Back from the ALD tool builder. They need a gas manifold: one block with four normally closed, air-operated diaphragm valves, for the heated gas box beside the reactor. It doses a metal-organic precursor and water vapour in alternating pulses, with inert gas between. They want 200 a year.

**Gas side**
- Vacuum to 9 bar, 180 °C. No chlorides.
- Each valve Cv 0.25 or better, shut when air is lost, good for ten million cycles.
- A steady inert trickle of 0.35 to 0.7 standard l/min from 2 bar absolute, and a full-bore purge on command.
- Neither chemical may sit in a blind leg after its valve shuts.
- Helium leakage to outside below 1e-9 mbar l/s. Wetted metal Ra 0.25 µm or better.

**Air side**
- Pilot air 4 to 5.5 bar (relief valve at 6.2), a 1/8 NPT port on each valve.
- This end stands outside the heater, in 40 °C air.
- Some tools will add an M4 × 0.5 inductive sensor, 30 long, to see a valve open.

**Fit**
- 210 long, 225 deep, 210 mm high, with gas connections but without air fittings. 4 kg at most.
- Inert gas enters at one end and precursor at the rear, both 1/4 in female face seal. Water vapour comes from below on a 9.53 × 0.89 weld end. The outlet, at the other end, is 1/4 in male face seal, pointing up and leaning 38° back.
- Their bracket takes four M3 screws, 18 × 37 mm apart, in the outlet end.
- Valves sit on the standard 1.5 in C-seal surface mount (38.2 square, M5 on 30.2) and come off with a straight key from the valve's air end, the block staying piped.

**Price:** €3,800 ex works.

We have our usual fittings trade behind us: sheet and strip work, moulders, foundries, CNC lathes and mills, orbital welding, spring makers, plating and polishing houses, and our clean room.

The designer's answer:

**What the brief asks of each valve**

I design the gas side for 10 bar and 200 °C, and the pilot side for opening at 3.5 bar, because pilot lines lose pressure during a pulse. Three cases size a valve: shut against 10 bar with no air, open at 3.5 bar, and 6.2 bar on the pistons. The helium limit and the heat rule out rubber on the gas side, so every joint to the outside is a weld or a metal seal.

**Four valves inside 210 mm**

Four valves in a row need three pitches of 39.5 plus one 38.2 flange, 157 mm. The inert connection adds 41 mm and even an elbow welded straight to the block adds 21, which makes 219. Two pairs on opposite faces need 42 + 2 × 118 = 278 mm of depth. Two pairs at 90° fit, on a block 42 × 42 × 99.

The pairs are staggered along the block. With both pairs at the same places, the M5 holes of the two faces would run together; staggered, the nearest keep 1.95 mm of metal between them. On the front face the neighbouring screw heads clear by 0.8 mm, the flanges by 1.3 and the actuators by 1.7.

**A gas path that sweeps itself**

Each valve has its centre port under the seat and two side ports into a ring chamber round it. Inert gas crosses the purge valve's chamber to the carrier valve, then sweeps the chambers of the carrier, reactant and precursor valves in turn and leaves by the elbow. Each chemical waits under its own seat, so no blind leg lies behind a dosing seat.

Straight cross-drillings would need plugs, each with a crevice. I drill four links on a slant instead, at 14° to 23°, from the seal counterbores to the block's axis. A flat-bottomed pilot starts each drill square.

The trickle needs an orifice. Putting it in a special valve body would split the batch of 800 equal valves, which the price does not allow. It goes into a 6.35 mm spacer under the carrier valve: 0.2 mm bore, 0.56 long. Ideal choked nitrogen flow from 2 bar absolute is 0.70 l/min; with a discharge coefficient of 0.78 that is 0.55 cold, and about 0.44 at 180 °C.

**A dome that never inverts**

The diaphragm is two plies of 0.12 mm hard 301 strip. One ply of 0.24 would see twice the bending stress for the same change of curvature. The free dome is 0.7 high. Shut, its crown is held 0.1 above the rim plane; open, it stands at 0.6. So it always presses on the button and never snaps through. Estimated stress is 680 MPa shut and 770 MPa open at 10 bar. Aged cobalt alloy would give more fatigue margin, but 301 comes already hard and costs less.

The seat is PFA, crimped into the 316L body. A 17-4PH bonnet clamps the foil rims, metal to metal, under a silvered nut. At 40 Nm the nut gives about 10 kN. A pinhole above the rim shows a leak to a helium sniffer.

**Spring against air**

The spring gives 46.5 N/mm × 8.3 mm = 386 N shut and 409 N open. I estimate 235 N from the domes with 10 bar in the chamber and 35 N of O-ring drag. That leaves about 115 N on 41 mm² of seat, or 2.8 MPa.

Opening needs 409 + 35 = 444 N. A single piston would need a bore of about 41 mm at 3.5 bar and would cover the flange screws. Two stacked 32 mm pistons have 2 × 751 − 53 = 1,450 mm² and give 507 N. The actuator stays at 37.8 mm, and a 4 mm key passes it by 0.15 mm. The screw heads do not pass, so the screws go in from the side and lift off with the valve.

Air runs down the drilled rods, and a cup-shaped divider separates the stages. A threaded adjuster in the cap stops the lift at 0.5 mm. PTFE guides carry the rods, so no piston touches a fixed metal bore.

**Keeping heat and weight out of the actuator**

A stainless coupling stands between valve and actuator. Its neck is 10.5 mm with a 5.5 mm bore: 63 mm² over 9 mm conducts about 0.11 W/K. At the coupling's upper diameter of 20.5 it would conduct nearly five times that. I aim for 120 °C at the FKM rings.

Cylinder, cap, pistons and divider are anodised 6061-T6. In all four valves they hold about 170 cm³; in stainless steel they would add 0.9 kg and take the manifold to 4.2 kg.

**Making 200 blocks and 800 valves**

At these numbers the solid metal pieces come from bar, without casting or moulding tools. The block, spacer and elbow are milled. Bodies, glands, nuts, bonnets and actuator pieces are turned, the bodies with lip and thread in one chucking so that the clamp is square. Each weld port in the block has a recess that leaves a lip of the tube's own 0.89 wall, for a butt weld. O-ring bores get 20° lead-ins. The foils are cut and pressed, the seal retainers laser cut from shim.

O-rings, screws and C-seals are bought in catalogue sizes. Each C-seal is crushed from 1.6 to 1.3 mm between its counterbores.

**Assembly from the gas outwards**

1. Slip the nuts on their glands and weld all connections to the block under argon.
2. Electropolish, wash, bake, and move to the clean room.
3. Crimp in each seat; add foils, button and bonnet; tighten the nut.
4. Fit coupling, bush and stem.
5. Build the actuator with greased rings and screw it on with its air applied, so that the spring does not load the stem.
6. Set the adjuster one turn, 0.5 mm, off the shut piston before its thread locker cures.
7. Lay on the seals and the spacer, and tighten the flanges crosswise.
8. Test with helium, cap and bag.

**Check against the brief**

- Size: met, 182 × 201 × 186 mm against 210 × 225 × 210.
- Mass: met, 3.3 kg calculated against 4.
- Connections, bracket, surface mount: met as drawn, with 1/4 in face seals, a 9.53 × 0.89 weld end, 1/8 NPT ports, M3 on 18 × 37 and M5 on 30.2. The M3 bracket holes leave only 1.0 mm to the block's top and bottom faces.
- Key access: to be tested; 0.15 mm leaves little for an actuator that stands out of true on its threads, so the tilt of its screwed joints has to be summed first.
- Sensor: it fits, and the piston rim moves from 1.5 to 1.0 mm below the cap. Whether it switches reliably on that 0.5 mm, and stands the cap's heat, is to be tested. Common ones stand only about 70 °C and see aluminium at under half their range, so it must be a hot-rated type with its face set below the cap.
- Opening at 4 bar: met on paper, 580 N against 515 with the spring 4% strong and 90 N of breakaway drag. At 3.5 bar that worst case is 8 N short without the domes' own lift, which I must still work out over vacuum.
- Pilot air at 6.2 bar: to be tested.
- Shut without air at 9 bar: to be tested. A weak spring and breakaway drag leave about 45 N at 10 bar, or 1.1 MPa on the seat; if that leaks, the spring must be stronger and the opening sum redone.
- Vacuum and 180 °C: to be tested. The seat may bed in by about 0.05 mm when hot, and the actuator's temperature depends on the air round it; for 40 °C air it isn't calculated yet.
- Cv 0.25: to be tested; estimate 0.3.
- Trickle: to be tested; estimate 0.44 to 0.55 l/min.
- Full-bore purge: met by layout; it bypasses the orifice, and no bore on its way is under 4.5 mm.
- Ten million cycles: to be tested. The 301 foil is the likeliest limit, and cobalt alloy would fit the same space. The foil's stress swing has to be set against its fatigue strength before release.
- No blind legs: met while the trickle runs. The leg from the carrier valve's chamber to the shut purge seat is blind, but it lies upstream of both chemicals and the trickle keeps them out of it. Water vapour does cross the precursor valve's chamber, so the purge between pulses must be long enough.
- Helium leakage and Ra 0.25: to be tested; I ask the polisher for 0.13.
- Price: not costed; €3,800 stays open until quotes for 200 a year are in. Four equal valves, one separate orifice, 301 strip and plug-free drilling serve it.

Two cautions go to the customer. A carrier supply above 2 bar absolute raises the pressure at the dosing seats and needs warmer sources. And the actuator must be held when an air fitting is undone.

design.py (build123d, millimetres) builds the pieces and their assembly, and ends with product, the parts list, where each made piece names the folder of its shop programs. Its other words: bodies: what moves as one, the first standing still; joins: how the copies of a body hold; joints: a tree, each at 0 in the pose drawn; holds_by: the pair that keeps a setting, or hand, or load; stops: copies that meet at the end of a range; springs: their two ends; order: each copy with the way it comes from, and how far; show: about six seconds of the product at work; stands: false if it is held, hung or bolted down; mounted: what a wall, door or bench holds; bends: pressed aside as the other moves; part_of: the larger machine; yearly: how many are made in a year; spec: the ratings, loads, sizes and flows of such a product.

FILE: design.py
"""Four-valve ALD manifold: normally closed surface-mount diaphragm valves on a welded 316L block.

Each valve has three ports: the centre one lies under the seat, and the side ones lead through the ring chamber round it.
Inert gas from the far end passes the purge valve's chamber to the carrier valve's orifice. Metered by that, or at full
bore through the purge valve's seat, it sweeps the chambers of the carrier, reactant and precursor valves in turn and
leaves by the elbow. Precursor from the rear port and reactant from the stub wait under their seats.
Each spring shuts its valve with 385 N, against 235 N from the domes and 10 bar and 35 N of O-ring drag. Air at 3.5 bar
gives 510 N on the two pistons, against that drag and 410 N at full lift. A stroke of 0.5 displaces 0.73 cm3; Cv is about 0.3.
"""
from math import radians, sqrt, tan

from build123d import *

# General
BREAK, LEAD_IN, LEAD_ANGLE = 0.3, 0.8, 20       # broken edges; lead-ins that O-rings pass
SNUG, PLAY, CLEAR = 0.05, 0.1, 0.3              # off a shaft that centres, that slides, that must not touch
TIGHT = 0.08                                    # on the crimped seat and the pressed guides
PITCH, RELIEF_W, RELIEF_DEEP, THREAD_START = 1, 2, 0.75, 0.7
POINT, HEX_BEVEL = 140, 30                      # drill point; turned bevel of the fittings' hexagons

# Surface mount 1.5 in with C-seals: a centre port and two side ports
FLANGE, FLANGE_T, FLANGE_CORNER = 38.2, 8, 0.5
BOLT_SQUARE, BOLT_HOLE = 30.2, 5.6
PORT_D, PORT_OFFSET, SEAL_BORE, SEAL_DEEP = 4.6, 7.75, 7.4, 0.6
SIDES = (0, 1, -1)
PORTS = [(side * PORT_OFFSET, 0) for side in SIDES]
RETAINER_T, SEAL_D, SEAL_ID, SEAL_WALL = 0.1, 7.2, 4.6, 0.4
TAB_GRIP, TAB_W, TAB_SPAN, SLIT = 6.6, 3, 27, 0.5
SCREW_D, SCREW_L, LONG_SCREW_L, HEAD_D, HEAD_H, KEY_AF = 5, 16, 22, 8.5, 5, 4
SCREW_CORE, SCREW_TAPPED, SCREW_DRILLED = 4.2, 9.5, 12
SPACER_T = 6.35
ORIFICE_D, ORIFICE_FLOOR = 0.2, 2               # meters 0.55 standard litres of nitrogen a minute from 2 bar absolute

# Block: x runs along its axis from the outlet face
BLOCK_L, BLOCK_W = 99, 42
PRECURSOR_X, REACTANT_X, CARRIER_X = 19.5, 40, 63.25
HEAD_GAP = 0.8                                  # between the neighbouring screw heads of the two front valves
PURGE_X = REACTANT_X + BOLT_SQUARE + HEAD_D + HEAD_GAP
WELD_BORE_DEEP, LINK_D, OVERRUN = 13, 4.5, 1    # behind each tube; passages that meet a port's hole; drills pass a crossing
SPOT_DEEP = 3                                   # flat-bottomed pilot of the port's size, which starts each slanted drill square
RECESS_D, RECESS_DEEP = 20, 4                   # leaves a thin weld lip at each port
SMALL_RECESS_D = 16
MOUNT_D, MOUNT_CORE, MOUNT_GRID = 3, 2.5, (18, 37)
MOUNT_TAPPED, MOUNT_DRILLED = 6, 8

# Weld end 3/8 in, wall 0.89
TUBE_D, TUBE_BORE = 9.53, 7.75
TUBE_L, STUB_L, STUB_Y = 21, 19, -11.5
ELBOW_CUBE, ELBOW_LEG, ELBOW_LEAN = 11.1, 12, 38
ELBOW_OVERRUN = 2.5

# Face seal 1/4 in, thread 9/16-18 UNF, in the high-flow form whose neck is the 3/8 in tube
UNF_D, UNF_PITCH, UNF_CORE, UNF_RELIEF = 14.29, 1.411, 12.9, 2.2
BEAD_D, BEAD_H, BEAD_R = 7.85, 0.4, 1
MALE_L, NOSE_D, NOSE_L, MALE_HEX_AT, MALE_AF, MALE_HEX_T, MALE_CORNERS = 33, 12.2, 4.8, 15.7, 15.88, 2.5, 18
GLAND_L, GLAND_HEAD, GLAND_COLLAR, COLLAR_L, GLAND_DRILLED = 28, 11.4, 12.65, 2, 20
NUT_AF, NUT_L, NUT_BACK_BORE, MOUTH_TO_BEAD = 19.05, 20.6, 9.7, 12.7
NUT_ROUND_D, NUT_ROUND_L, NUT_CORNERS, TEST_HOLE_D, TEST_HOLE_Z = 18.5, 3, 22.5, 2, 9
NUT_BACK = NUT_L - MOUTH_TO_BEAD - NOSE_L
NUT_TAPPED = 10

# Valve body and wetted pieces
BODY_D, BODY_H, BODY_BEVEL, SNIFF_D, SNIFF_Z = 31.75, 36, 0.8, 1, 29.5
BODY_THREAD, BODY_RELIEF_D, LIP_Z, POCKET_D = 28, 28.4, 25, 26.5
CHAMBER_D, CHAMBER_DEEP, BOSS_D, BOSS_DROP = 24.5, 2.5, 10.8, 0.1
SEAT_D, SEAT_ID, SEAT_H, SEAT_SUNK = 9.6, 5.8, 1.5, 1.3
CRIMP, CRIMP_H = 0.2, 0.7                                           # the groove's outer wall leans over the seat
FOIL, PLIES, RIM_BLEND = 0.12, 2, 0.15                              # the blend is a share of the dome's radius
STROKE, DOME_PRELOAD = 0.5, 0.1                                     # at full lift the domes still press on the button, even over vacuum
SEAT_Z = LIP_Z - BOSS_DROP - SEAT_SUNK
DOME_H = SEAT_Z + SEAT_H + STROKE + DOME_PRELOAD - LIP_Z

# Bonnet, button, stem and bushes
BONNET_T, BONNET_H, BONNET_HUB, BONNET_HOLLOW, BUTTON_ROOM = 4.5, 9, 14.5, 0.95, 6.5
RIDGE, RIDGE_H, THRUST_D, THRUST_H = (24.8, 25.4), 0.3, 20, 0.5
BUTTON_D, BUTTON_H, STEM_D, STEM_WAY = 9, 5, 5, 5.5
FOOT_D, FOOT_T, FOOT_FLAT, FOOT_R, FOOT_ROOM = 14, 1.2, 3, 50, 2.6
BUSH_D, BUSH_L, BUSH_SUNK, GUIDE_L = 10, 4.7, 2, 3.5

# Bonnet nut and thermal coupling
BONNET_NUT_AF, BONNET_NUT_CORNERS, BONNET_NUT_HEX = 30, 33, 6
BONNET_NUT_SHANK = 7.2
SPIGOT_D, SPIGOT_L, SOCKET_TAPPED, SOCKET_DEEP = 16, 8, 9.5, 11
DISC_D, DISC_T, NECK_D, NECK_TOP, NECK_R = 24, 3, 10.5, 12, 1.5
COUPLING_AF, COUPLING_CORNERS, COUPLING_HEX, COUPLING_D, COUPLING_H = 22.23, 24.5, (15.5, 23.5), 20.5, 27.5

# Actuator
ACTUATOR_D, CYLINDER_H, CYLINDER_R, VENT_D, VENT_Z = 37.8, 37, 1, 1, 9
CAP_H, CAP_R, CAP_HOLES_AT, SPANNER_D, SPANNER_DEEP = 10.5, 1.5, 13.5, 5, 2.5
SENSOR_D, SENSOR_PITCH, SENSOR_TAPPED, CAP_VENT_D = 4, 0.5, 8, 2
NPT_D, NPT_CORE, NPT_PITCH, NPT_TAPER = 10.15, 8.83, 0.941, 1 / 16                  # 1/8-27 NPT to ASME B1.20.1: root and crest at the mouth
NPT_HAND_TIGHT, NPT_THREADED, NPT_DEEP = 4.1, 8, 9.5
FLOOR_T, PISTON_BORE, SHOULDER_Z, DIVIDER_BORE = 2.5, 32, 10, 34.5
CAP_THREAD, CAP_THREADED, CAP_SHANK, DIVIDER_FLOAT = 36, 7.5, 11, 0.2
PISTON_T, UPPER_T, DIVIDER_T, AIR_GAP, ROD_D, ROD_SUNK = 4, 9.5, 4, 1, 8, 6
AIR_D, CROSS_D, CAP_BORE_L, TAIL_L = 3, 1.5, 8.5, 11
CORD, GROOVE_W, GROOVE_DEEP, PISTON_RING, ROD_RING = 1.5, 2, 1.32, 29, 5.5
ADJUSTER_D, ADJUSTER_PITCH, ADJUSTER_L, ADJUSTER_AF, ADJUSTER_OUT = 6, 0.5, 4.5, 3, 0.5
SPRING_D, SPRING_WIRE, SPRING_COILS, SPRING_FREE, SPRING_L = 21, 3.2, 3.5, 30.3, 22         # 46.5 N/mm, fitted load within 4%
SPRING_GROOVE = (13.3, 21.8)
PISTON_D, ROD_BORE = PISTON_BORE - CLEAR, ROD_D - PLAY + CLEAR      # only the guides and O-rings touch the pistons
FLARE = 2 * LEAD_IN * tan(radians(LEAD_ANGLE))

# Heights in a shut valve, from the underside of its flange
BONNET_Z = LIP_Z + PLIES * FOIL
BUTTON_Z = SEAT_Z + SEAT_H + PLIES * FOIL
BONNET_NUT_Z = BONNET_Z + BONNET_T
COUPLING_Z = BONNET_NUT_Z + BONNET_NUT_SHANK + BONNET_NUT_HEX
CYLINDER_Z = COUPLING_Z + COUPLING_H
BUSH_Z = CYLINDER_Z - SOCKET_DEEP - BUSH_SUNK
LOWER_Z = CYLINDER_Z + FLOOR_T + AIR_GAP
DIVIDER_Z = CYLINDER_Z + SHOULDER_Z
UPPER_Z = DIVIDER_Z + DIVIDER_T + AIR_GAP
SPRING_Z = UPPER_Z + PISTON_T
CAP_Z = CYLINDER_Z + CYLINDER_H
ADJUSTER_Z = CAP_Z - CAP_SHANK + CAP_BORE_L - ADJUSTER_OUT
STEM_Z = BUTTON_Z + BUTTON_H
STEM_L = LOWER_Z - TAIL_L - STEM_Z
LOWER_H = UPPER_Z + ROD_SUNK - LOWER_Z
UPPER_H = ADJUSTER_Z - STROKE - UPPER_Z
DIVIDER_H = CAP_Z - CAP_SHANK - DIVIDER_FLOAT - DIVIDER_Z
SPRING_ROOF = SPRING_Z + SPRING_L - CAP_Z
LOWER_GROOVES = (GUIDE_L + GROOVE_W / 2 - TAIL_L, DIVIDER_Z + DIVIDER_T / 2 - LOWER_Z)
UPPER_GROOVE = UPPER_H - GROOVE_W
CROSS_HOLES = (-1.25, UPPER_Z - AIR_GAP / 2 - LOWER_Z)

# The block's faces, z outward; each station's ports lie in a row along the block
HALF = BLOCK_W / 2
STATIONS = {"precursor": Plane((PRECURSOR_X, 0, HALF), (1, 0, 0), (0, 0, 1)),
            "carrier": Plane((CARRIER_X, 0, HALF), (-1, 0, 0), (0, 0, 1)),
            "reactant": Plane((REACTANT_X, -HALF, 0), (-1, 0, 0), (0, -1, 0)),
            "purge": Plane((PURGE_X, -HALF, 0), (1, 0, 0), (0, -1, 0))}
OUTLET = Plane((0, 0, 0), (0, 1, 0), (-1, 0, 0))
INERT_INLET = Plane((BLOCK_L, 0, 0), (0, 1, 0), (1, 0, 0))
PRECURSOR_INLET = Plane((PRECURSOR_X, HALF, 0), (1, 0, 0), (0, 1, 0))
REACTANT_INLET = Plane((REACTANT_X, STUB_Y, -HALF), (1, 0, 0), (0, 0, -1))
# Gas passages
WELD_PORTS = {"reactant inlet": (REACTANT_INLET, SMALL_RECESS_D, True),     # face, recess, whether it is drilled on to a centre port
              "precursor inlet": (PRECURSOR_INLET, SMALL_RECESS_D, True),
              "inert inlet": (INERT_INLET, SMALL_RECESS_D, False),
              "outlet": (OUTLET, RECESS_D, False)}
MOUTHS = {(name, side): Plane(Pos(X=side * PORT_OFFSET) * station.location) for name, station in STATIONS.items() for side in SIDES}
# The first port of each link slants to the block's axis, where it meets the second
LINKS = {("purge", -1): ("carrier", 0), ("carrier", 1): ("purge", 0), ("carrier", -1): ("reactant", 1), ("precursor", 1): ("reactant", -1)}
SLANTS = {port: (MOUTHS[port].offset(-SEAL_DEEP).origin, Vector(MOUTHS[other].origin.X, 0, 0)) for port, other in LINKS.items()}
BRANCHES = {port: HALF + OVERRUN for port in MOUTHS if port not in LINKS} | {("reactant", 0): HALF + STUB_Y + OVERRUN}

UP = (Align.CENTER, Align.CENTER, Align.MIN)


def rod(d, z0, z1, mode=Mode.ADD):
    with Locations((0, 0, z0)):
        Cylinder(d / 2, z1 - z0, align=UP, mode=mode)


def bore(d, z0, z1):
    rod(d, z0, z1, Mode.SUBTRACT)


def turned(*points, mode=Mode.ADD):
    """Revolves a half section, given as (diameter, z)."""
    with BuildSketch(Plane.XZ) as half:
        Polygon(*[(d / 2, z) for d, z in points], align=None)
    revolve(half.sketch.faces(), Axis.Z, mode=mode)


def groove(inner, outer, z0, z1):
    with BuildPart() as ring:
        rod(outer, z0, z1)
        bore(inner, z0, z1)
    add(ring.part, mode=Mode.SUBTRACT)


def point_length(d):
    return d / 2 / tan(radians(POINT / 2))


def drilled(d, deep):
    """A blind hole down from z = 0, with the drill's point."""
    with BuildPart() as drill:
        turned((0, 0), (d, 0), (d, -deep), (0, -deep - point_length(d)))
    add(drill.part, mode=Mode.SUBTRACT)


def hexagon(af, z0, z1, mode):
    with BuildSketch(Plane.XY.offset(z0)) as outline:
        RegularPolygon(af / 2, 6, major_radius=False)
    extrude(outline.sketch, z1 - z0, mode=mode)


def rims(piece, *places):
    """The circular edges at each (diameter, z)."""
    return [e for e in piece.edges().filter_by(GeomType.CIRCLE)
            if any(abs(2 * e.radius - d) + abs(e.arc_center.Z - z) < 0.001 for d, z in places)]


def lead_in(d, z, way):
    """The cone at a bore's mouth that eases an O-ring in; way is +1 if the bore runs upward."""
    turned((0, z), (d + FLARE, z), (d, z + way * LEAD_IN), (0, z + way * LEAD_IN), mode=Mode.SUBTRACT)


def threaded_shank(piece, d, length, start=THREAD_START):
    """A male thread down from z = 0, with its relief and start."""
    rod(d - 2 * RELIEF_DEEP, -RELIEF_W, 0)
    rod(d, -length, -RELIEF_W)
    chamfer(rims(piece, (d, -length)), start)


def ring_groove(bore_d, z):
    groove(bore_d - 2 * GROOVE_DEEP, bore_d, z - GROOVE_W / 2, z + GROOVE_W / 2)


def flange_plate(thick):
    with BuildSketch() as outline:
        Rectangle(FLANGE, FLANGE)
        chamfer(outline.vertices(), FLANGE_CORNER)
        with GridLocations(BOLT_SQUARE, BOLT_SQUARE, 2, 2):
            Circle(BOLT_HOLE / 2, mode=Mode.SUBTRACT)
    extrude(outline.sketch, thick)


def bead(tip):
    with Locations((0, 0, tip - BEAD_R)):
        Torus(BEAD_D / 2, BEAD_R)


def foot_rise(d):
    """How far the button's foot has curved up from its flat at that diameter."""
    return FOOT_R - sqrt(FOOT_R ** 2 - ((d - FOOT_FLAT) / 2) ** 2)


def pipe_taper(d, deep):
    """A 1 in 16 hole down from the cap's top."""
    turned((0, CAP_H), (d, CAP_H), (d - deep * NPT_TAPER, CAP_H - deep), (0, CAP_H - deep), mode=Mode.SUBTRACT)


def make_block():
    with BuildPart() as block:
        Box(BLOCK_L, BLOCK_W, BLOCK_W, align=(Align.MIN, Align.CENTER, Align.CENTER))
        chamfer(block.edges(), BREAK)
        for face, recess, drilled_on in WELD_PORTS.values():
            with Locations(face):
                groove(TUBE_D, recess, -RECESS_DEEP, 0)
                drilled(TUBE_BORE, WELD_BORE_DEEP)
                if drilled_on:
                    drilled(LINK_D, HALF)
        for port, deep in BRANCHES.items():
            with Locations(MOUTHS[port]):
                drilled(PORT_D, deep)
        for start, end in SLANTS.values():
            with Locations(Plane(start, z_dir=start - end)):
                bore(PORT_D, -SPOT_DEEP, OVERRUN)
                drilled(LINK_D, (start - end).length)
        for station in STATIONS.values():
            with Locations(station):
                with Locations(*PORTS):
                    bore(SEAL_BORE, -SEAL_DEEP, 0)
                with GridLocations(BOLT_SQUARE, BOLT_SQUARE, 2, 2):
                    drilled(SCREW_CORE, SCREW_DRILLED)
                    bore(SCREW_D, -SCREW_TAPPED, 0)
        with Locations(OUTLET), GridLocations(*MOUNT_GRID, 2, 2):
            drilled(MOUNT_CORE, MOUNT_DRILLED)
            bore(MOUNT_D, -MOUNT_TAPPED, 0)
    return block.part


def make_spacer():
    with BuildPart() as spacer:
        flange_plate(SPACER_T)
        with Locations(*PORTS):
            bore(SEAL_BORE, 0, SEAL_DEEP)
            bore(SEAL_BORE, SPACER_T - SEAL_DEEP, SPACER_T)
        with Locations(*PORTS[1:]):
            bore(PORT_D, 0, SPACER_T)
        with Locations((0, 0, SPACER_T)):
            drilled(PORT_D, SPACER_T - ORIFICE_FLOOR)
            bore(ORIFICE_D, -SPACER_T, 0)
    return spacer.part


def make_retainer():
    """Hard-rolled shim; two slit tabs at each port spring into the seal's groove and carry it."""
    with BuildPart() as retainer:
        flange_plate(RETAINER_T)
        with BuildSketch() as window:
            with Locations(*PORTS):
                Circle((SEAL_D + PLAY) / 2)
                Rectangle(TAB_W + 2 * SLIT, TAB_SPAN)
                Rectangle(TAB_W, TAB_SPAN, mode=Mode.SUBTRACT)
                Circle(TAB_GRIP / 2)
            Rectangle(2 * PORT_OFFSET, TAB_W)
        extrude(window.sketch, RETAINER_T, mode=Mode.SUBTRACT)
    return retainer.part


def make_tube(length=TUBE_L):
    with BuildPart() as tube:
        rod(TUBE_D, 0, length)
        bore(TUBE_BORE, 0, length)
    return tube.part


def make_stub():
    return make_tube(STUB_L)


def make_elbow():
    """The cube's edges are broken, all but the one that the legs shield; the weld ends stay square."""
    crook = Axis((0, 0, 0), (1, 0, 1))
    with BuildPart() as elbow:
        Box(ELBOW_CUBE, ELBOW_CUBE, ELBOW_CUBE)
        chamfer(elbow.edges().sort_by(crook)[:-1], BREAK)
        with Locations(Plane.XY, Plane.YZ):
            rod(TUBE_D, ELBOW_CUBE / 2, ELBOW_LEG)
        for leg in (Plane.XY, Plane.YZ):
            with Locations(leg.offset(ELBOW_LEG)):
                drilled(TUBE_BORE, ELBOW_LEG + ELBOW_OVERRUN)
    return elbow.part


def make_male_gland():
    hex_top = MALE_L - MALE_HEX_AT
    hex_under, thread_top = hex_top - MALE_HEX_T, MALE_L - NOSE_L
    land = MALE_AF - 2 * BREAK
    bevel = (MALE_CORNERS - land) / 2 * tan(radians(HEX_BEVEL))
    with BuildPart() as gland:
        turned((0, hex_under), (land, hex_under), (MALE_CORNERS, hex_under + bevel), (MALE_CORNERS, hex_top - bevel), (land, hex_top), (0, hex_top))
        hexagon(MALE_AF, 0, MALE_L, Mode.INTERSECT)
        rod(TUBE_D, 0, hex_under)
        rod(NOSE_D, hex_top, MALE_L - BEAD_H)
        rod(UNF_D, hex_top + UNF_RELIEF, thread_top)
        chamfer(rims(gland, (UNF_D, thread_top)), THREAD_START)
        chamfer(rims(gland, (NOSE_D, MALE_L - BEAD_H)), BREAK)
        bead(MALE_L)
        bore(PORT_D, 0, MALE_L)
        with Locations(Rot(X=180)):
            drilled(TUBE_BORE, hex_under)
    return gland.part


def make_gland():
    shoulder = GLAND_L - NOSE_L
    with BuildPart() as gland:
        rod(TUBE_D, 0, shoulder)
        rod(GLAND_COLLAR, shoulder, shoulder + COLLAR_L)
        rod(GLAND_HEAD, shoulder, GLAND_L - BEAD_H)
        bead(GLAND_L)
        bore(PORT_D, 0, GLAND_L)
        with Locations(Rot(X=180)):
            drilled(TUBE_BORE, GLAND_DRILLED)
    return gland.part


def make_female_nut():
    bevel = (NUT_CORNERS - NUT_ROUND_D) / 2 * tan(radians(HEX_BEVEL))
    with BuildPart() as nut:
        turned((0, 0), (NUT_ROUND_D, 0), (NUT_ROUND_D, NUT_ROUND_L), (NUT_CORNERS, NUT_ROUND_L + bevel),
               (NUT_CORNERS, NUT_L - bevel), (NUT_ROUND_D, NUT_L), (0, NUT_L))
        chamfer(rims(nut, (NUT_ROUND_D, 0)), LEAD_IN)
        hexagon(NUT_AF, 0, NUT_L, Mode.INTERSECT)
        bore(NUT_BACK_BORE, 0, NUT_L)
        bore(UNF_CORE, NUT_BACK, NUT_L)
        bore(UNF_D, NUT_L - NUT_TAPPED, NUT_L)
        chamfer(rims(nut, (UNF_D, NUT_L)), BREAK)
        with Locations(Pos(Z=TEST_HOLE_Z) * Rot(X=90)):
            bore(TEST_HOLE_D, -NUT_AF, NUT_AF)
    return nut.part


def make_body(crimp=CRIMP):
    """As crimped over the seat; it is machined with the groove's wall upright."""
    floor, top = LIP_Z - CHAMBER_DEEP, LIP_Z - BOSS_DROP
    with BuildPart() as body:
        flange_plate(FLANGE_T)
        rod(BODY_D, FLANGE_T, BODY_H)
        bore(BODY_THREAD, SNIFF_Z, BODY_H)
        bore(BODY_RELIEF_D, SNIFF_Z - RELIEF_W / 2, SNIFF_Z + RELIEF_W / 2)
        bore(POCKET_D, LIP_Z, BODY_H)
        bore(CHAMBER_D, top, BODY_H)
        chamfer(rims(body, (BODY_D, BODY_H)), BODY_BEVEL)
        chamfer(rims(body, (BODY_THREAD, BODY_H)), BREAK)
        turned((BOSS_D, floor), (CHAMBER_D, floor), (CHAMBER_D, top), (BOSS_D - 2 * crimp, top), (BOSS_D, top - CRIMP_H), mode=Mode.SUBTRACT)
        turned((SEAT_ID, SEAT_Z), (SEAT_D, SEAT_Z), (SEAT_D, top - CRIMP_H), (SEAT_D - 2 * crimp, top), (SEAT_ID, top), mode=Mode.SUBTRACT)
        with Locations(*PORTS):
            bore(PORT_D, 0, LIP_Z)
            bore(SEAL_BORE, 0, SEAL_DEEP)
        with Locations(Pos(Z=SNIFF_Z) * Rot(X=90)):     # leak-test hole for the diaphragm's rim seal
            bore(SNIFF_D, 0, BODY_D)
    return body.part


def make_seat():
    """Dished to the button's foot, so that its whole top bears; the groove confines the rest against hot flow."""
    base, top = SEAT_D + TIGHT, SEAT_D + TIGHT - 2 * CRIMP
    with BuildPart() as seat:
        turned((SEAT_ID, 0), (base, 0), (base, SEAT_SUNK - CRIMP_H), (top, SEAT_SUNK), *[(d, SEAT_H + foot_rise(d)) for d in (top, SEAT_ID)])
    return seat.part


def make_diaphragm(d=POCKET_D - PLAY):
    """One ply of the pair; it bears 680 MPa when shut, and 770 MPa when open at 10 bar."""
    crown, foot = (0, DOME_H), (CHAMBER_D / 2, 0)
    turn = Vector(foot) + (Vector(crown) - Vector(foot)) * RIM_BLEND
    with BuildPart() as diaphragm:
        with BuildSketch(Plane.XZ):
            with BuildLine() as underside:
                TangentArc(crown, turn, tangent=(1, 0))
                TangentArc(foot, turn, tangent=(-1, 0))
                Line(foot, (d / 2, 0))
                add([edge.moved(Pos(Y=FOIL)) for edge in underside.edges()])
                Line(crown, (0, DOME_H + FOIL))
                Line((d / 2, 0), (d / 2, FOIL))
            make_face()
        revolve(axis=Axis.Z)
    return diaphragm.part


def make_bonnet():
    """Its narrow ridge beds the foils on the body's lip. The nut slips on a small shoulder, so that the bonnet stands still."""
    outside, rim, room = POCKET_D - PLAY, BONNET_T - THRUST_H, FOOT_D + CLEAR
    with BuildPart() as bonnet:
        turned((0, 0), (RIDGE[1], 0), (outside, RIDGE_H), (outside, rim), (0, rim))
        rod(THRUST_D, rim, BONNET_T)
        rod(BONNET_HUB, BONNET_T, BONNET_H)
        chamfer(rims(bonnet, (outside, rim), (BONNET_HUB, BONNET_H)), BREAK)
        turned((0, 0), (RIDGE[0], 0), (room, BONNET_HOLLOW), (room, FOOT_ROOM), (0, FOOT_ROOM), mode=Mode.SUBTRACT)
        bore(BUTTON_D, 0, BUTTON_ROOM)
        bore(STEM_D + PLAY, 0, BONNET_H)
    return bonnet.part


def make_button():
    """Its foot is gently crowned, so that the foils roll onto it and bend over no edge."""
    flat, edge, rise = FOOT_FLAT / 2, FOOT_D / 2, foot_rise(FOOT_D)
    with BuildPart() as button:
        with BuildSketch(Plane.XZ):
            with BuildLine():
                Polyline((edge, rise), (edge, FOOT_T), (0, FOOT_T), (0, 0), (flat, 0))
                TangentArc((flat, 0), (edge, rise), tangent=(1, 0))
            make_face()
        revolve(axis=Axis.Z)
        rod(BUTTON_D - PLAY, FOOT_T, BUTTON_H)
        chamfer(rims(button, (BUTTON_D - PLAY, BUTTON_H)), BREAK)
    return button.part


def make_stem():
    with BuildPart() as stem:
        rod(STEM_D - PLAY, 0, STEM_L)
        chamfer(stem.edges().filter_by(GeomType.CIRCLE), BREAK)
    return stem.part


def make_bush():
    """Free to grow when hot; the cylinder's spigot shuts it in."""
    with BuildPart() as bush:
        rod(BUSH_D - PLAY, 0, BUSH_L)
        bore(STEM_D, 0, BUSH_L)
        chamfer(rims(bush, (BUSH_D - PLAY, 0)), BREAK)
    return bush.part


def make_guide():
    """One in the cylinder's spigot and one in the cap carry the piston rods; pressing it in closes its bore to size."""
    with BuildPart() as guide:
        rod(BUSH_D + TIGHT, 0, GUIDE_L)
        bore(ROD_D + TIGHT, 0, GUIDE_L)
        chamfer(rims(guide, (BUSH_D + TIGHT, GUIDE_L)), BREAK)
        lead_in(ROD_D + TIGHT, 0, 1)
    return guide.part


def make_bonnet_nut():
    """Its threads and end face are silver plated against galling; 40 Nm clamp the foils with 10 kN."""
    with BuildPart() as nut:
        rod(BONNET_NUT_CORNERS, 0, BONNET_NUT_HEX)
        chamfer(nut.edges().filter_by(GeomType.CIRCLE), BREAK)
        hexagon(BONNET_NUT_AF, 0, BONNET_NUT_HEX, Mode.INTERSECT)
        threaded_shank(nut, BODY_THREAD, BONNET_NUT_SHANK)
        bore(SPIGOT_D, -BONNET_NUT_SHANK, BONNET_NUT_HEX)
        chamfer(rims(nut, (SPIGOT_D, BONNET_NUT_HEX)), BREAK)
    return nut.part


def make_coupling():
    low, high = COUPLING_HEX
    with BuildPart() as coupling:
        turned((0, NECK_TOP), (NECK_D, NECK_TOP), (COUPLING_CORNERS, low), (COUPLING_CORNERS, high),
               (COUPLING_D, high + LEAD_IN), (COUPLING_D, COUPLING_H), (0, COUPLING_H))
        hexagon(COUPLING_AF, 0, COUPLING_H, Mode.INTERSECT)
        rod(NECK_D, DISC_T, NECK_TOP)
        rod(DISC_D, 0, DISC_T)
        fillet(rims(coupling, (NECK_D, DISC_T), (NECK_D, NECK_TOP)), NECK_R)
        chamfer(rims(coupling, (DISC_D, 0), (DISC_D, DISC_T)), BREAK)
        threaded_shank(coupling, SPIGOT_D, SPIGOT_L)
        bore(STEM_WAY, -SPIGOT_L, COUPLING_H)
        bore(BUSH_D, COUPLING_H - SOCKET_DEEP - BUSH_SUNK, COUPLING_H)
        bore(SPIGOT_D - PITCH, COUPLING_H - SOCKET_DEEP, COUPLING_H)
        bore(SPIGOT_D, COUPLING_H - SOCKET_TAPPED, COUPLING_H)
        chamfer(rims(coupling, (SPIGOT_D, COUPLING_H)), BREAK)
    return coupling.part


def make_cylinder():
    thread_end, relief_z = CYLINDER_H - CAP_THREADED - PITCH, VENT_Z - VENT_D
    with BuildPart() as cylinder:
        rod(ACTUATOR_D, 0, CYLINDER_H)
        fillet(rims(cylinder, (ACTUATOR_D, 0)), CYLINDER_R)
        threaded_shank(cylinder, SPIGOT_D, SPIGOT_L)
        bore(ROD_BORE, -SPIGOT_L, FLOOR_T)
        bore(BUSH_D, -SPIGOT_L, GUIDE_L - SPIGOT_L)
        bore(PISTON_BORE, FLOOR_T, CYLINDER_H)
        bore(PISTON_BORE + FLARE, relief_z, CYLINDER_H)     # the O-ring passes the vent without touching
        bore(DIVIDER_BORE, SHOULDER_Z, CYLINDER_H)
        bore(CAP_THREAD - PITCH, thread_end - PITCH / 2, CYLINDER_H)
        bore(CAP_THREAD, thread_end, CYLINDER_H)
        lead_in(ROD_BORE, FLOOR_T, -1)
        lead_in(PISTON_BORE, relief_z, -1)
        with Locations(Pos(Z=VENT_Z) * Rot(Y=90)):          # vents the room over the lower piston
            bore(VENT_D, 0, ACTUATOR_D)
    return cylinder.part


def make_lower_piston():
    with BuildPart() as piston:
        rod(PISTON_D, 0, PISTON_T)
        rod(ROD_D - PLAY, -TAIL_L, LOWER_H)
        chamfer(rims(piston, (PISTON_D, 0), (PISTON_D, PISTON_T), (ROD_D - PLAY, -TAIL_L), (ROD_D - PLAY, LOWER_H)), BREAK)
        ring_groove(PISTON_BORE, PISTON_T / 2)
        for z in LOWER_GROOVES:
            ring_groove(ROD_BORE, z)
        with Locations((0, 0, LOWER_H)):
            drilled(AIR_D, LOWER_H - CROSS_HOLES[0] + OVERRUN)
        with Locations(*[Pos(Z=z) * Rot(X=90) for z in CROSS_HOLES]):       # air to the underside of each piston
            bore(CROSS_D, -ROD_D / 2, ROD_D / 2)
    return piston.part


def make_divider():
    """A cup: its floor parts the two stages, and its wall is the upper piston's bore. The air holds it on its shoulder."""
    outside = DIVIDER_BORE - SNUG
    with BuildPart() as divider:
        rod(outside, 0, DIVIDER_H)
        chamfer(rims(divider, (outside, 0)), BREAK)
        bore(PISTON_BORE, DIVIDER_T, DIVIDER_H)
        bore(ROD_BORE, 0, DIVIDER_T)
        lead_in(PISTON_BORE, DIVIDER_H, -1)
        lead_in(ROD_BORE, 0, 1)
    return divider.part


def make_upper_piston():
    """The spring stands in its groove; the rim round that is the target of the optional position sensor."""
    with BuildPart() as piston:
        rod(PISTON_D, 0, UPPER_T)
        rod(ROD_D - PLAY, UPPER_T, UPPER_H)
        groove(*SPRING_GROOVE, PISTON_T, UPPER_T)
        bore(ROD_D, 0, ROD_SUNK)
        bore(AIR_D, 0, UPPER_H)
        chamfer(rims(piston, (PISTON_D, 0), (PISTON_D, UPPER_T), (ROD_D - PLAY, UPPER_H), (ROD_D, 0)), BREAK)
        ring_groove(PISTON_BORE, PISTON_T / 2)
        ring_groove(ROD_BORE, UPPER_GROOVE)
    return piston.part


def make_cap():
    """It seats on the cylinder's rim; a plain pilot under the thread centres it."""
    pilot, mouth, roof = DIVIDER_BORE - SNUG, GUIDE_L - CAP_SHANK, CAP_BORE_L - CAP_SHANK
    with BuildPart() as cap:
        rod(ACTUATOR_D, 0, CAP_H)
        fillet(rims(cap, (ACTUATOR_D, CAP_H)), CAP_R)
        threaded_shank(cap, CAP_THREAD, CAP_THREADED, (CAP_THREAD - pilot) / 2)
        rod(pilot, -CAP_SHANK, -CAP_THREADED)
        groove(*SPRING_GROOVE, -CAP_SHANK, SPRING_ROOF)
        bore(ADJUSTER_D, -CAP_SHANK, CAP_H)
        bore(BUSH_D, -CAP_SHANK, mouth)
        with BuildSketch(Plane.XZ) as seal_bore:    # the rod's O-ring enters over a rounded lead-in
            Polygon((0, mouth), ((ROD_BORE + FLARE) / 2, mouth), (ROD_BORE / 2, mouth + LEAD_IN), (ROD_BORE / 2, roof), (0, roof), align=None)
            fillet(seal_bore.vertices().group_by(Axis.Y)[1], BREAK)
        revolve(axis=Axis.Z, mode=Mode.SUBTRACT)
        pipe_taper(NPT_CORE, NPT_DEEP)
        pipe_taper(NPT_D, NPT_THREADED)
        with Locations((0, 0, CAP_H)):
            with Locations((0, CAP_HOLES_AT), (0, -CAP_HOLES_AT)):
                drilled(SPANNER_D, SPANNER_DEEP)
            with Locations((0, CAP_HOLES_AT)):      # vents the spring room
                bore(CAP_VENT_D, -CAP_H - CAP_SHANK, 0)
            with Locations((CAP_HOLES_AT, 0)):      # an M4 x 0.5 inductive sensor, 30 long, screws through to the piston's rim
                bore(SENSOR_D, -SENSOR_TAPPED, 0)
                bore(SENSOR_D + PLAY, -CAP_H - CAP_SHANK, -SENSOR_TAPPED)
        chamfer(rims(cap, (NPT_D, CAP_H), (SPANNER_D, CAP_H), (SENSOR_D, CAP_H), (pilot, -CAP_SHANK)), BREAK)
    return cap.part


def make_adjuster():
    """The stop of the stroke, one turn off the shut piston. The air passes through its hexagon, and through the hollow key that trims the flow."""
    with BuildPart() as adjuster:
        rod(ADJUSTER_D, 0, ADJUSTER_L)
        chamfer(adjuster.edges().filter_by(GeomType.CIRCLE), BREAK)
        hexagon(ADJUSTER_AF, 0, ADJUSTER_L, Mode.SUBTRACT)
    return adjuster.part


def make_spring():
    with BuildPart() as spring:
        rod(SPRING_D, 0, SPRING_L)
        bore(SPRING_D - 2 * SPRING_WIRE, 0, SPRING_L)
    return spring.part


def make_port_seal():
    high = 2 * SEAL_DEEP + RETAINER_T
    with BuildPart() as seal:
        rod(SEAL_D, 0, high)
        bore(SEAL_ID, 0, high)
        groove(SEAL_ID + 2 * SEAL_WALL, SEAL_D, SEAL_WALL, high - SEAL_WALL)
    return seal.part


def make_o_ring(inside):
    # Fitted with PTFE grease. Drawn round; its groove squeezes it by 12%
    with BuildPart() as ring:
        Torus((inside + CORD) / 2, CORD / 2)
    return ring.part


def make_screw(length):
    with BuildPart() as screw:
        rod(SCREW_D, -length, 0)
        rod(HEAD_D, 0, HEAD_H)
        chamfer(rims(screw, (HEAD_D, HEAD_H), (SCREW_D, -length)), 0.5)
        hexagon(KEY_AF, HEAD_H / 2, HEAD_H, Mode.SUBTRACT)
    return screw.part


# Places
BLOCK_AT = Pos(Z=STUB_L + HALF)
BASES = [BLOCK_AT * station.location for station in STATIONS.values()]
SPACER_AT = BASES[1] * Pos(Z=RETAINER_T)
PADS = [BASES[0], SPACER_AT * Pos(Z=SPACER_T), BASES[2], BASES[3], BASES[1]]    # under the four valves, and under the spacer
VALVES = [pad * Pos(Z=RETAINER_T) for pad in PADS[:4]]
BOLTS = [Pos(Z=FLANGE_T) * corner for corner in GridLocations(BOLT_SQUARE, BOLT_SQUARE, 2, 2)]
ELBOW_AT = BLOCK_AT * Pos(X=-TUBE_L - ELBOW_LEG) * Rot(X=-ELBOW_LEAN)
STUB_AT = BLOCK_AT * REACTANT_INLET.location
GLANDS = [BLOCK_AT * face.location for face in (INERT_INLET, PRECURSOR_INLET)]
NUT_Z = GLAND_L - NOSE_L - NUT_BACK
# Where each valve's threads come tight; coupling, cylinder and cap take 20 Nm on their shoulders, thrice an air fitting's torque
NUT_TURNS, COUPLING_TURNS, CYLINDER_TURNS, CAP_TURNS = (55, 10, 50, 30), (50, 20, 30, 0), (300, 200, 90, 270), (325, 25, 185, 355)


def in_valves(piece, z, turns=(0, 0, 0, 0)):
    return [valve * Pos(Z=z) * Rot(Z=turn) * piece for valve, turn in zip(VALVES, turns)]


if __name__ == "__main__":
    gland, female_nut, retainer, port_seal = make_gland(), make_female_nut(), make_retainer(), make_port_seal()
    screw, long_screw = make_screw(SCREW_L), make_screw(LONG_SCREW_L)
    diaphragm, guide = make_diaphragm(), make_guide()
    piston_ring, rod_ring = make_o_ring(PISTON_RING), make_o_ring(ROD_RING)
    assembly = Compound(children=[
        BLOCK_AT * make_block(),  # Block-1
        BLOCK_AT * OUTLET.location * make_tube(),  # Tube-1
        STUB_AT * make_stub(),  # Stub-1
        ELBOW_AT * make_elbow(),  # Elbow-1
        ELBOW_AT * Pos(Z=ELBOW_LEG) * make_male_gland(),  # Male gland-1
        *[place * gland for place in GLANDS],  # Gland
        *[place * Pos(Z=NUT_Z) * Rot(Z=90) * female_nut for place in GLANDS],  # Female nut
        SPACER_AT * make_spacer(),  # Spacer-1
        *[pad * retainer for pad in PADS],  # Retainer
        *[pad * Pos(*port, -SEAL_DEEP) * port_seal for pad in PADS for port in PORTS],  # Port seal
        *[VALVES[i] * bolt * screw for i in (0, 2, 3) for bolt in BOLTS],  # Screw
        *[VALVES[1] * bolt * long_screw for bolt in BOLTS],  # Long screw
        *in_valves(make_body(), 0),  # Body
        *in_valves(make_seat(), SEAT_Z),  # Seat
        *[copy for ply in range(PLIES) for copy in in_valves(diaphragm, LIP_Z + ply * FOIL)],  # Diaphragm
        *in_valves(make_button(), BUTTON_Z),  # Button
        *in_valves(make_bonnet(), BONNET_Z),  # Bonnet
        *in_valves(make_bonnet_nut(), COUPLING_Z - BONNET_NUT_HEX, NUT_TURNS),  # Bonnet nut
        *in_valves(make_coupling(), COUPLING_Z, COUPLING_TURNS),  # Coupling
        *in_valves(make_bush(), BUSH_Z),  # Bush
        *in_valves(make_stem(), STEM_Z),  # Stem
        *in_valves(make_cylinder(), CYLINDER_Z, CYLINDER_TURNS),  # Cylinder
        *in_valves(make_lower_piston(), LOWER_Z),  # Lower piston
        *in_valves(make_divider(), DIVIDER_Z),  # Divider
        *in_valves(make_upper_piston(), UPPER_Z),  # Upper piston
        *in_valves(piston_ring, LOWER_Z + PISTON_T / 2),  # Piston O-ring
        *in_valves(piston_ring, UPPER_Z + PISTON_T / 2),  # Piston O-ring
        *in_valves(rod_ring, LOWER_Z + LOWER_GROOVES[0]),  # Rod O-ring
        *in_valves(rod_ring, LOWER_Z + LOWER_GROOVES[1]),  # Rod O-ring
        *in_valves(rod_ring, UPPER_Z + UPPER_GROOVE),  # Rod O-ring
        *in_valves(make_spring(), SPRING_Z),  # Spring
        *in_valves(make_cap(), CAP_Z, CAP_TURNS),  # Cap
        *in_valves(guide, CYLINDER_Z - SPIGOT_L),  # Guide
        *in_valves(guide, CAP_Z - CAP_SHANK),  # Guide
        *in_valves(make_adjuster(), ADJUSTER_Z),  # Adjuster
    ])


def at(place, z):
    return list((place * Pos(Z=z)).position)


def way(place, sign=1):
    return [round(sign * v, 6) for v in place.z_axis.direction]


def thread(male, d, z0, z1, pitch=PITCH):
    return {"male": male, "d": d, "pitch": pitch, "from": [0, 0, z0], "to": [0, 0, z1]}


def made(folder, material, finish, *threads, **more):
    return {"folder": folder, "material": material, "finish": finish, "threads": threads, **more}


def put(place, travel, *copies, sign=1):
    return {"put": copies, "from": way(place, sign), "travel": travel}


def seals(n):
    return [f"Port seal-{len(PORTS) * n - k}" for k in range(len(PORTS))]


def plies(n):
    return [f"Diaphragm-{n + 4 * ply}" for ply in range(PLIES)]


def seal_steps(n):
    pad = PADS[n - 1]
    return [{"group": f"seals {n}", "steps": [{"put": [f"Retainer-{n}"]}, put(pad, 10, *seals(n))]}, put(pad, 10, f"@seals {n}")]


def valve_steps(n, screws):
    valve = VALVES[n - 1]
    lower = [{"put": [f"Lower piston-{n}"]}, put(valve, 20, f"Piston O-ring-{n}", f"Rod O-ring-{n + 4}"), put(valve, 10, f"Rod O-ring-{n}", sign=-1)]
    upper = [{"put": [f"Upper piston-{n}"]}, put(valve, 25, f"Piston O-ring-{n + 4}", f"Rod O-ring-{n + 8}")]
    cap = [{"put": [f"Cap-{n}"]}, put(valve, 10, f"Guide-{n + 4}", sign=-1), put(valve, 30, f"Adjuster-{n}")]
    actuator = [{"put": [f"Cylinder-{n}"]}, put(valve, 10, f"Guide-{n}", sign=-1),
                {"group": f"lower {n}", "steps": lower}, put(valve, 50, f"@lower {n}"), put(valve, 40, f"Divider-{n}"),
                {"group": f"upper {n}", "steps": upper}, put(valve, 40, f"@upper {n}"), put(valve, 30, f"Spring-{n}"),
                {"group": f"cap {n}", "steps": cap}, put(valve, 30, f"@cap {n}")]
    above = [f"{name}-{n}" for name in ("Button", "Bonnet", "Bonnet nut", "Coupling", "Bush", "Stem")]
    stack = [put(valve, 50, copy) for copy in (f"Seat-{n}", *plies(n), *above)]
    steps = [{"put": [f"Body-{n}"]}, *stack, {"group": f"actuator {n}", "steps": actuator}, put(valve, 20, f"@actuator {n}")]
    lift = valve.z_axis.direction * (LONG_SCREW_L + 2)
    across = [(valve * bolt).position - Vector(at(valve, FLANGE_T)) for bolt in BOLTS]      # the screws come in under the actuator
    fasten = [{"put": [screw], "path": [lift, [0, side.Y, side.Z]]} for screw, side in zip(screws, across)]
    return [*seal_steps(n), {"group": f"valve {n}", "steps": steps}, put(valve, 30, f"@valve {n}"), *fasten]


WETTED, STAINLESS, HARD, ALUMINIUM = "stainless steel 316L", "stainless steel 316", "stainless steel 17-4PH", "aluminium 6061-T6"
BRIGHT, ANODISED = "polished stainless steel", "anodised aluminium"
EACH = list(zip((1, 2, 3, 4), STATIONS, VALVES))
NUTS = list(zip((1, 2), ("inert nut", "precursor nut"), GLANDS))
SOURCES = [at(GLANDS[1], GLAND_L - 2), at(GLANDS[0], GLAND_L - 2), at(STUB_AT, STUB_L - 2), at(GLANDS[0], GLAND_L - 2)]
GAS_PATH = ["Block-1", "Tube-1", "Stub-1", "Elbow-1", "Male gland-1", "Gland-1", "Gland-2", "Spacer-1",
            *[copy for n, _, _ in EACH for copy in (f"Body-{n}", f"Seat-{n}", f"Diaphragm-{n}", *seals(n))], *seals(5)]

product = {
    "name": "Four-valve ALD diaphragm manifold",
    "yearly": 200,
    "pieces": {
        "Block": made("block", WETTED, "stainless steel"),
        "Tube": made("tube", WETTED, BRIGHT),
        "Stub": made("stub", WETTED, BRIGHT),
        "Elbow": made("elbow", WETTED, "stainless steel"),
        "Male gland": made("male_gland", WETTED, BRIGHT, thread(True, UNF_D, MALE_L - NOSE_L, MALE_L - MALE_HEX_AT + UNF_RELIEF, UNF_PITCH)),
        "Gland": made("gland", WETTED, BRIGHT),
        "Female nut": made("female_nut", STAINLESS, "stainless steel", thread(False, UNF_D, NUT_L, NUT_L - NUT_TAPPED, UNF_PITCH)),
        "Spacer": made("spacer", WETTED, "stainless steel"),
        "Retainer": made("retainer", STAINLESS, "stainless steel"),
        "Body": made("body", WETTED, BRIGHT, thread(False, BODY_THREAD, BODY_H, SNIFF_Z + RELIEF_W / 2), set=True),
        "Seat": made("seat", "PFA", "white plastic"),
        "Diaphragm": made("diaphragm", "stainless spring steel 301", BRIGHT, flexible=True),
        "Button": made("button", STAINLESS, BRIGHT),
        "Bonnet": made("bonnet", HARD, "stainless steel"),
        "Bonnet nut": made("bonnet_nut", STAINLESS, BRIGHT, thread(True, BODY_THREAD, -BONNET_NUT_SHANK, -RELIEF_W),
                           thread(False, SPIGOT_D, BONNET_NUT_HEX, -BONNET_NUT_SHANK)),
        "Coupling": made("coupling", STAINLESS, BRIGHT, thread(True, SPIGOT_D, -SPIGOT_L, -RELIEF_W),
                         thread(False, SPIGOT_D, COUPLING_H, COUPLING_H - SOCKET_TAPPED)),
        "Bush": made("bush", "PTFE", "black plastic"),  # carbon filled
        "Guide": made("guide", "PTFE", "black plastic"),  # carbon filled
        "Stem": made("stem", HARD, "stainless steel"),
        "Cylinder": made("cylinder", ALUMINIUM, "#009fe3 anodised aluminium", thread(True, SPIGOT_D, -SPIGOT_L, -RELIEF_W),
                         thread(False, CAP_THREAD, CYLINDER_H, CYLINDER_H - CAP_THREADED - PITCH)),
        "Lower piston": made("lower_piston", ALUMINIUM, ANODISED),
        "Divider": made("divider", ALUMINIUM, ANODISED),
        "Upper piston": made("upper_piston", ALUMINIUM, ANODISED),
        "Spring": made("spring", "stainless steel 304", "stainless steel"),
        "Cap": made("cap", ALUMINIUM, ANODISED, thread(True, CAP_THREAD, -CAP_THREADED, -RELIEF_W),
                    thread(False, NPT_D, CAP_H, CAP_H - NPT_THREADED, NPT_PITCH),
                    thread(False, ADJUSTER_D, CAP_H - NPT_DEEP, CAP_BORE_L - CAP_SHANK, ADJUSTER_PITCH)),
        "Adjuster": made("adjuster", STAINLESS, "stainless steel", thread(True, ADJUSTER_D, 0, ADJUSTER_L, ADJUSTER_PITCH)),
        "Port seal": {"bought": "metal C-seal for surface mount, 1/4 in, 7.2 x 4.6 x 1.6", "material": WETTED, "finish": BRIGHT, "grams": 0.2},
        "Piston O-ring": {"bought": f"ORING {PISTON_RING}x{CORD}", "material": "rubber FKM"},
        "Rod O-ring": {"bought": f"ORING {ROD_RING}x{CORD}", "material": "rubber FKM"},
        # The screws are silver plated against galling
        "Screw": {"bought": f"ISO4762 M{SCREW_D}x{SCREW_L}", "material": STAINLESS, "finish": "silver"},
        "Long screw": {"bought": f"ISO4762 M{SCREW_D}x{LONG_SCREW_L}", "material": STAINLESS, "finish": "silver"},
    },
    # Button, stem and pistons only abut: the spring above and the dome below keep them together
    "bodies": {"frame": [],
               **{name: [f"{piece}-{n}" for piece in ("Button", "Stem", "Lower piston", "Upper piston")]
                  + [f"Piston O-ring-{n + k}" for k in (0, 4)] + [f"Rod O-ring-{n + k}" for k in (0, 4, 8)] for n, name, _ in EACH},
               **{name: [f"Female nut-{n}"] for n, name, _ in NUTS}},
    "joins": [*[["Block-1", copy, "weld"] for copy in ("Tube-1", "Stub-1", "Gland-1", "Gland-2")],      # TIG butt welds under argon
              ["Tube-1", "Elbow-1", "weld"], ["Elbow-1", "Male gland-1", "weld"],
              *[[f"Seat-{n}", f"Body-{n}", "crimp"] for n, _, _ in EACH],
              *[[seal, f"Retainer-{n + 1}", "snap"] for n in range(len(PADS)) for seal in seals(n + 1)],
              *[[f"Guide-{n + k}", f"{piece}-{n}", "press"] for n, _, _ in EACH for k, piece in ((0, "Cylinder"), (4, "Cap"))],
              *[[f"Adjuster-{n}", f"Cap-{n}", "glue"] for n, _, _ in EACH]],      # slow thread-locking paste on its upper turns; the flow is set before it cures
    # The load is the pilot air, which holds a valve open; its spring shuts it
    "joints": [*[{"name": name, "type": "slide", "on": "frame", "moves": name, "at": at(valve, LOWER_Z), "axis": way(valve), "range": [0, STROKE],
                  "holds_by": "load"} for _, name, valve in EACH],
               *[{"name": name, "type": "turn-slide", "on": "frame", "moves": name, "at": at(place, NUT_Z), "axis": way(place), "range": [-NUT_Z, 0]}
                 for _, name, place in NUTS]],
    # At 0 the button stops on the seat, with the flattened diaphragm between them
    "stops": [{"joint": name, "at": STROKE, "between": [f"Upper piston-{n}", f"Adjuster-{n}"]} for n, name, _ in EACH],
    "bends": [[ply, f"Button-{n}"] for n, _, _ in EACH for ply in plies(n)],
    "springs": [{"copy": f"Spring-{n}", "from": [name, at(valve, SPRING_Z)], "to": ["frame", at(valve, SPRING_Z + SPRING_L)]} for n, name, valve in EACH],
    # Threaded pieces are screwed in, each actuator with its air on; O-rings are stretched into their grooves
    "order": [{"put": ["Block-1"]}, put(STUB_AT, 10, "Stub-1"), put(OUTLET.location, 10, "Tube-1"), put(OUTLET.location, 10, "Elbow-1"),
              put(ELBOW_AT, 10, "Male gland-1"),
              *[step for n, name, place in NUTS for step in (
                  {"group": name, "steps": [{"put": [f"Gland-{n}"]}, put(place, 55, f"Female nut-{n}", sign=-1)]}, put(place, 10, f"@{name}"))],
              *valve_steps(1, [f"Screw-{k}" for k in range(1, 5)]),
              *seal_steps(5), put(SPACER_AT, 20, "Spacer-1"), *valve_steps(2, [f"Long screw-{k}" for k in range(1, 5)]),
              *valve_steps(3, [f"Screw-{k}" for k in range(5, 9)]),
              *valve_steps(4, [f"Screw-{k}" for k in range(9, 13)])],
    "show": [{"move": {"inert nut.turn": 360, "precursor nut.turn": 360}, "seconds": 1.5}, {"move": {"carrier": STROKE}, "seconds": 0.5},
             *[{"move": {name: lift}, "seconds": 0.5} for name in ("precursor", "purge", "reactant", "purge") for lift in (STROKE, 0)]],
    "stands": False, "mounted": ["Block-1"], "part_of": "gas box of an ALD tool",
    "spec": {
        "mates": [["Male gland-1", "face seal 1/4 male", at(ELBOW_AT, ELBOW_LEG + MALE_L), way(ELBOW_AT)],
                  *[[f"Gland-{n}", "face seal 1/4 female", at(place, GLAND_L), way(place)] for n, _, place in NUTS],
                  ["Stub-1", "weld end 9.53", at(STUB_AT, STUB_L), way(STUB_AT)],
                  ["Body-1", "surface mount 1.5 part", at(VALVES[0], 0), way(VALVES[0], -1)],      # the other three bodies are alike
                  *[["Block-1", "surface mount 1.5 base", at(pad, 0), way(pad)] for pad in BASES],
                  ["Spacer-1", "surface mount 1.5 part", at(SPACER_AT, 0), way(SPACER_AT, -1)],
                  *[[f"Cap-{n}", "1/8 NPT", at(valve, CAP_Z + CAP_H), way(valve)] for n, _, valve in EACH]],
        "wetted": GAS_PATH, "meets": ["N2", "Ar", "metal-organic vapour", "water vapour"], "bar": 10,
        "vacuum": GAS_PATH, "mbar": 0.001, "grams": 3300,
        "range_c": [20, 200], "bake_c": 200,    # block and bodies; the actuators stand outside the heater, under 120 C
        "loads": [{"in": "Body-1", "bar": 10}, {"in": "Tube-1", "bar": 10}, {"in": "Cylinder-1", "bar": 6.2}],
        "flows": [{"of": "nitrogen", "bar": 10, "in": source, "out": at(ELBOW_AT, ELBOW_LEG + MALE_L - 2), "open": {name: STROKE}, "shut": {name: 0}}
                  for name, source in zip(STATIONS, SOURCES)],
        "work": [{"drive": name, "by": "fluid", "out": name, "travel": STROKE, "rated": 510} for name in STATIONS],
    },
}
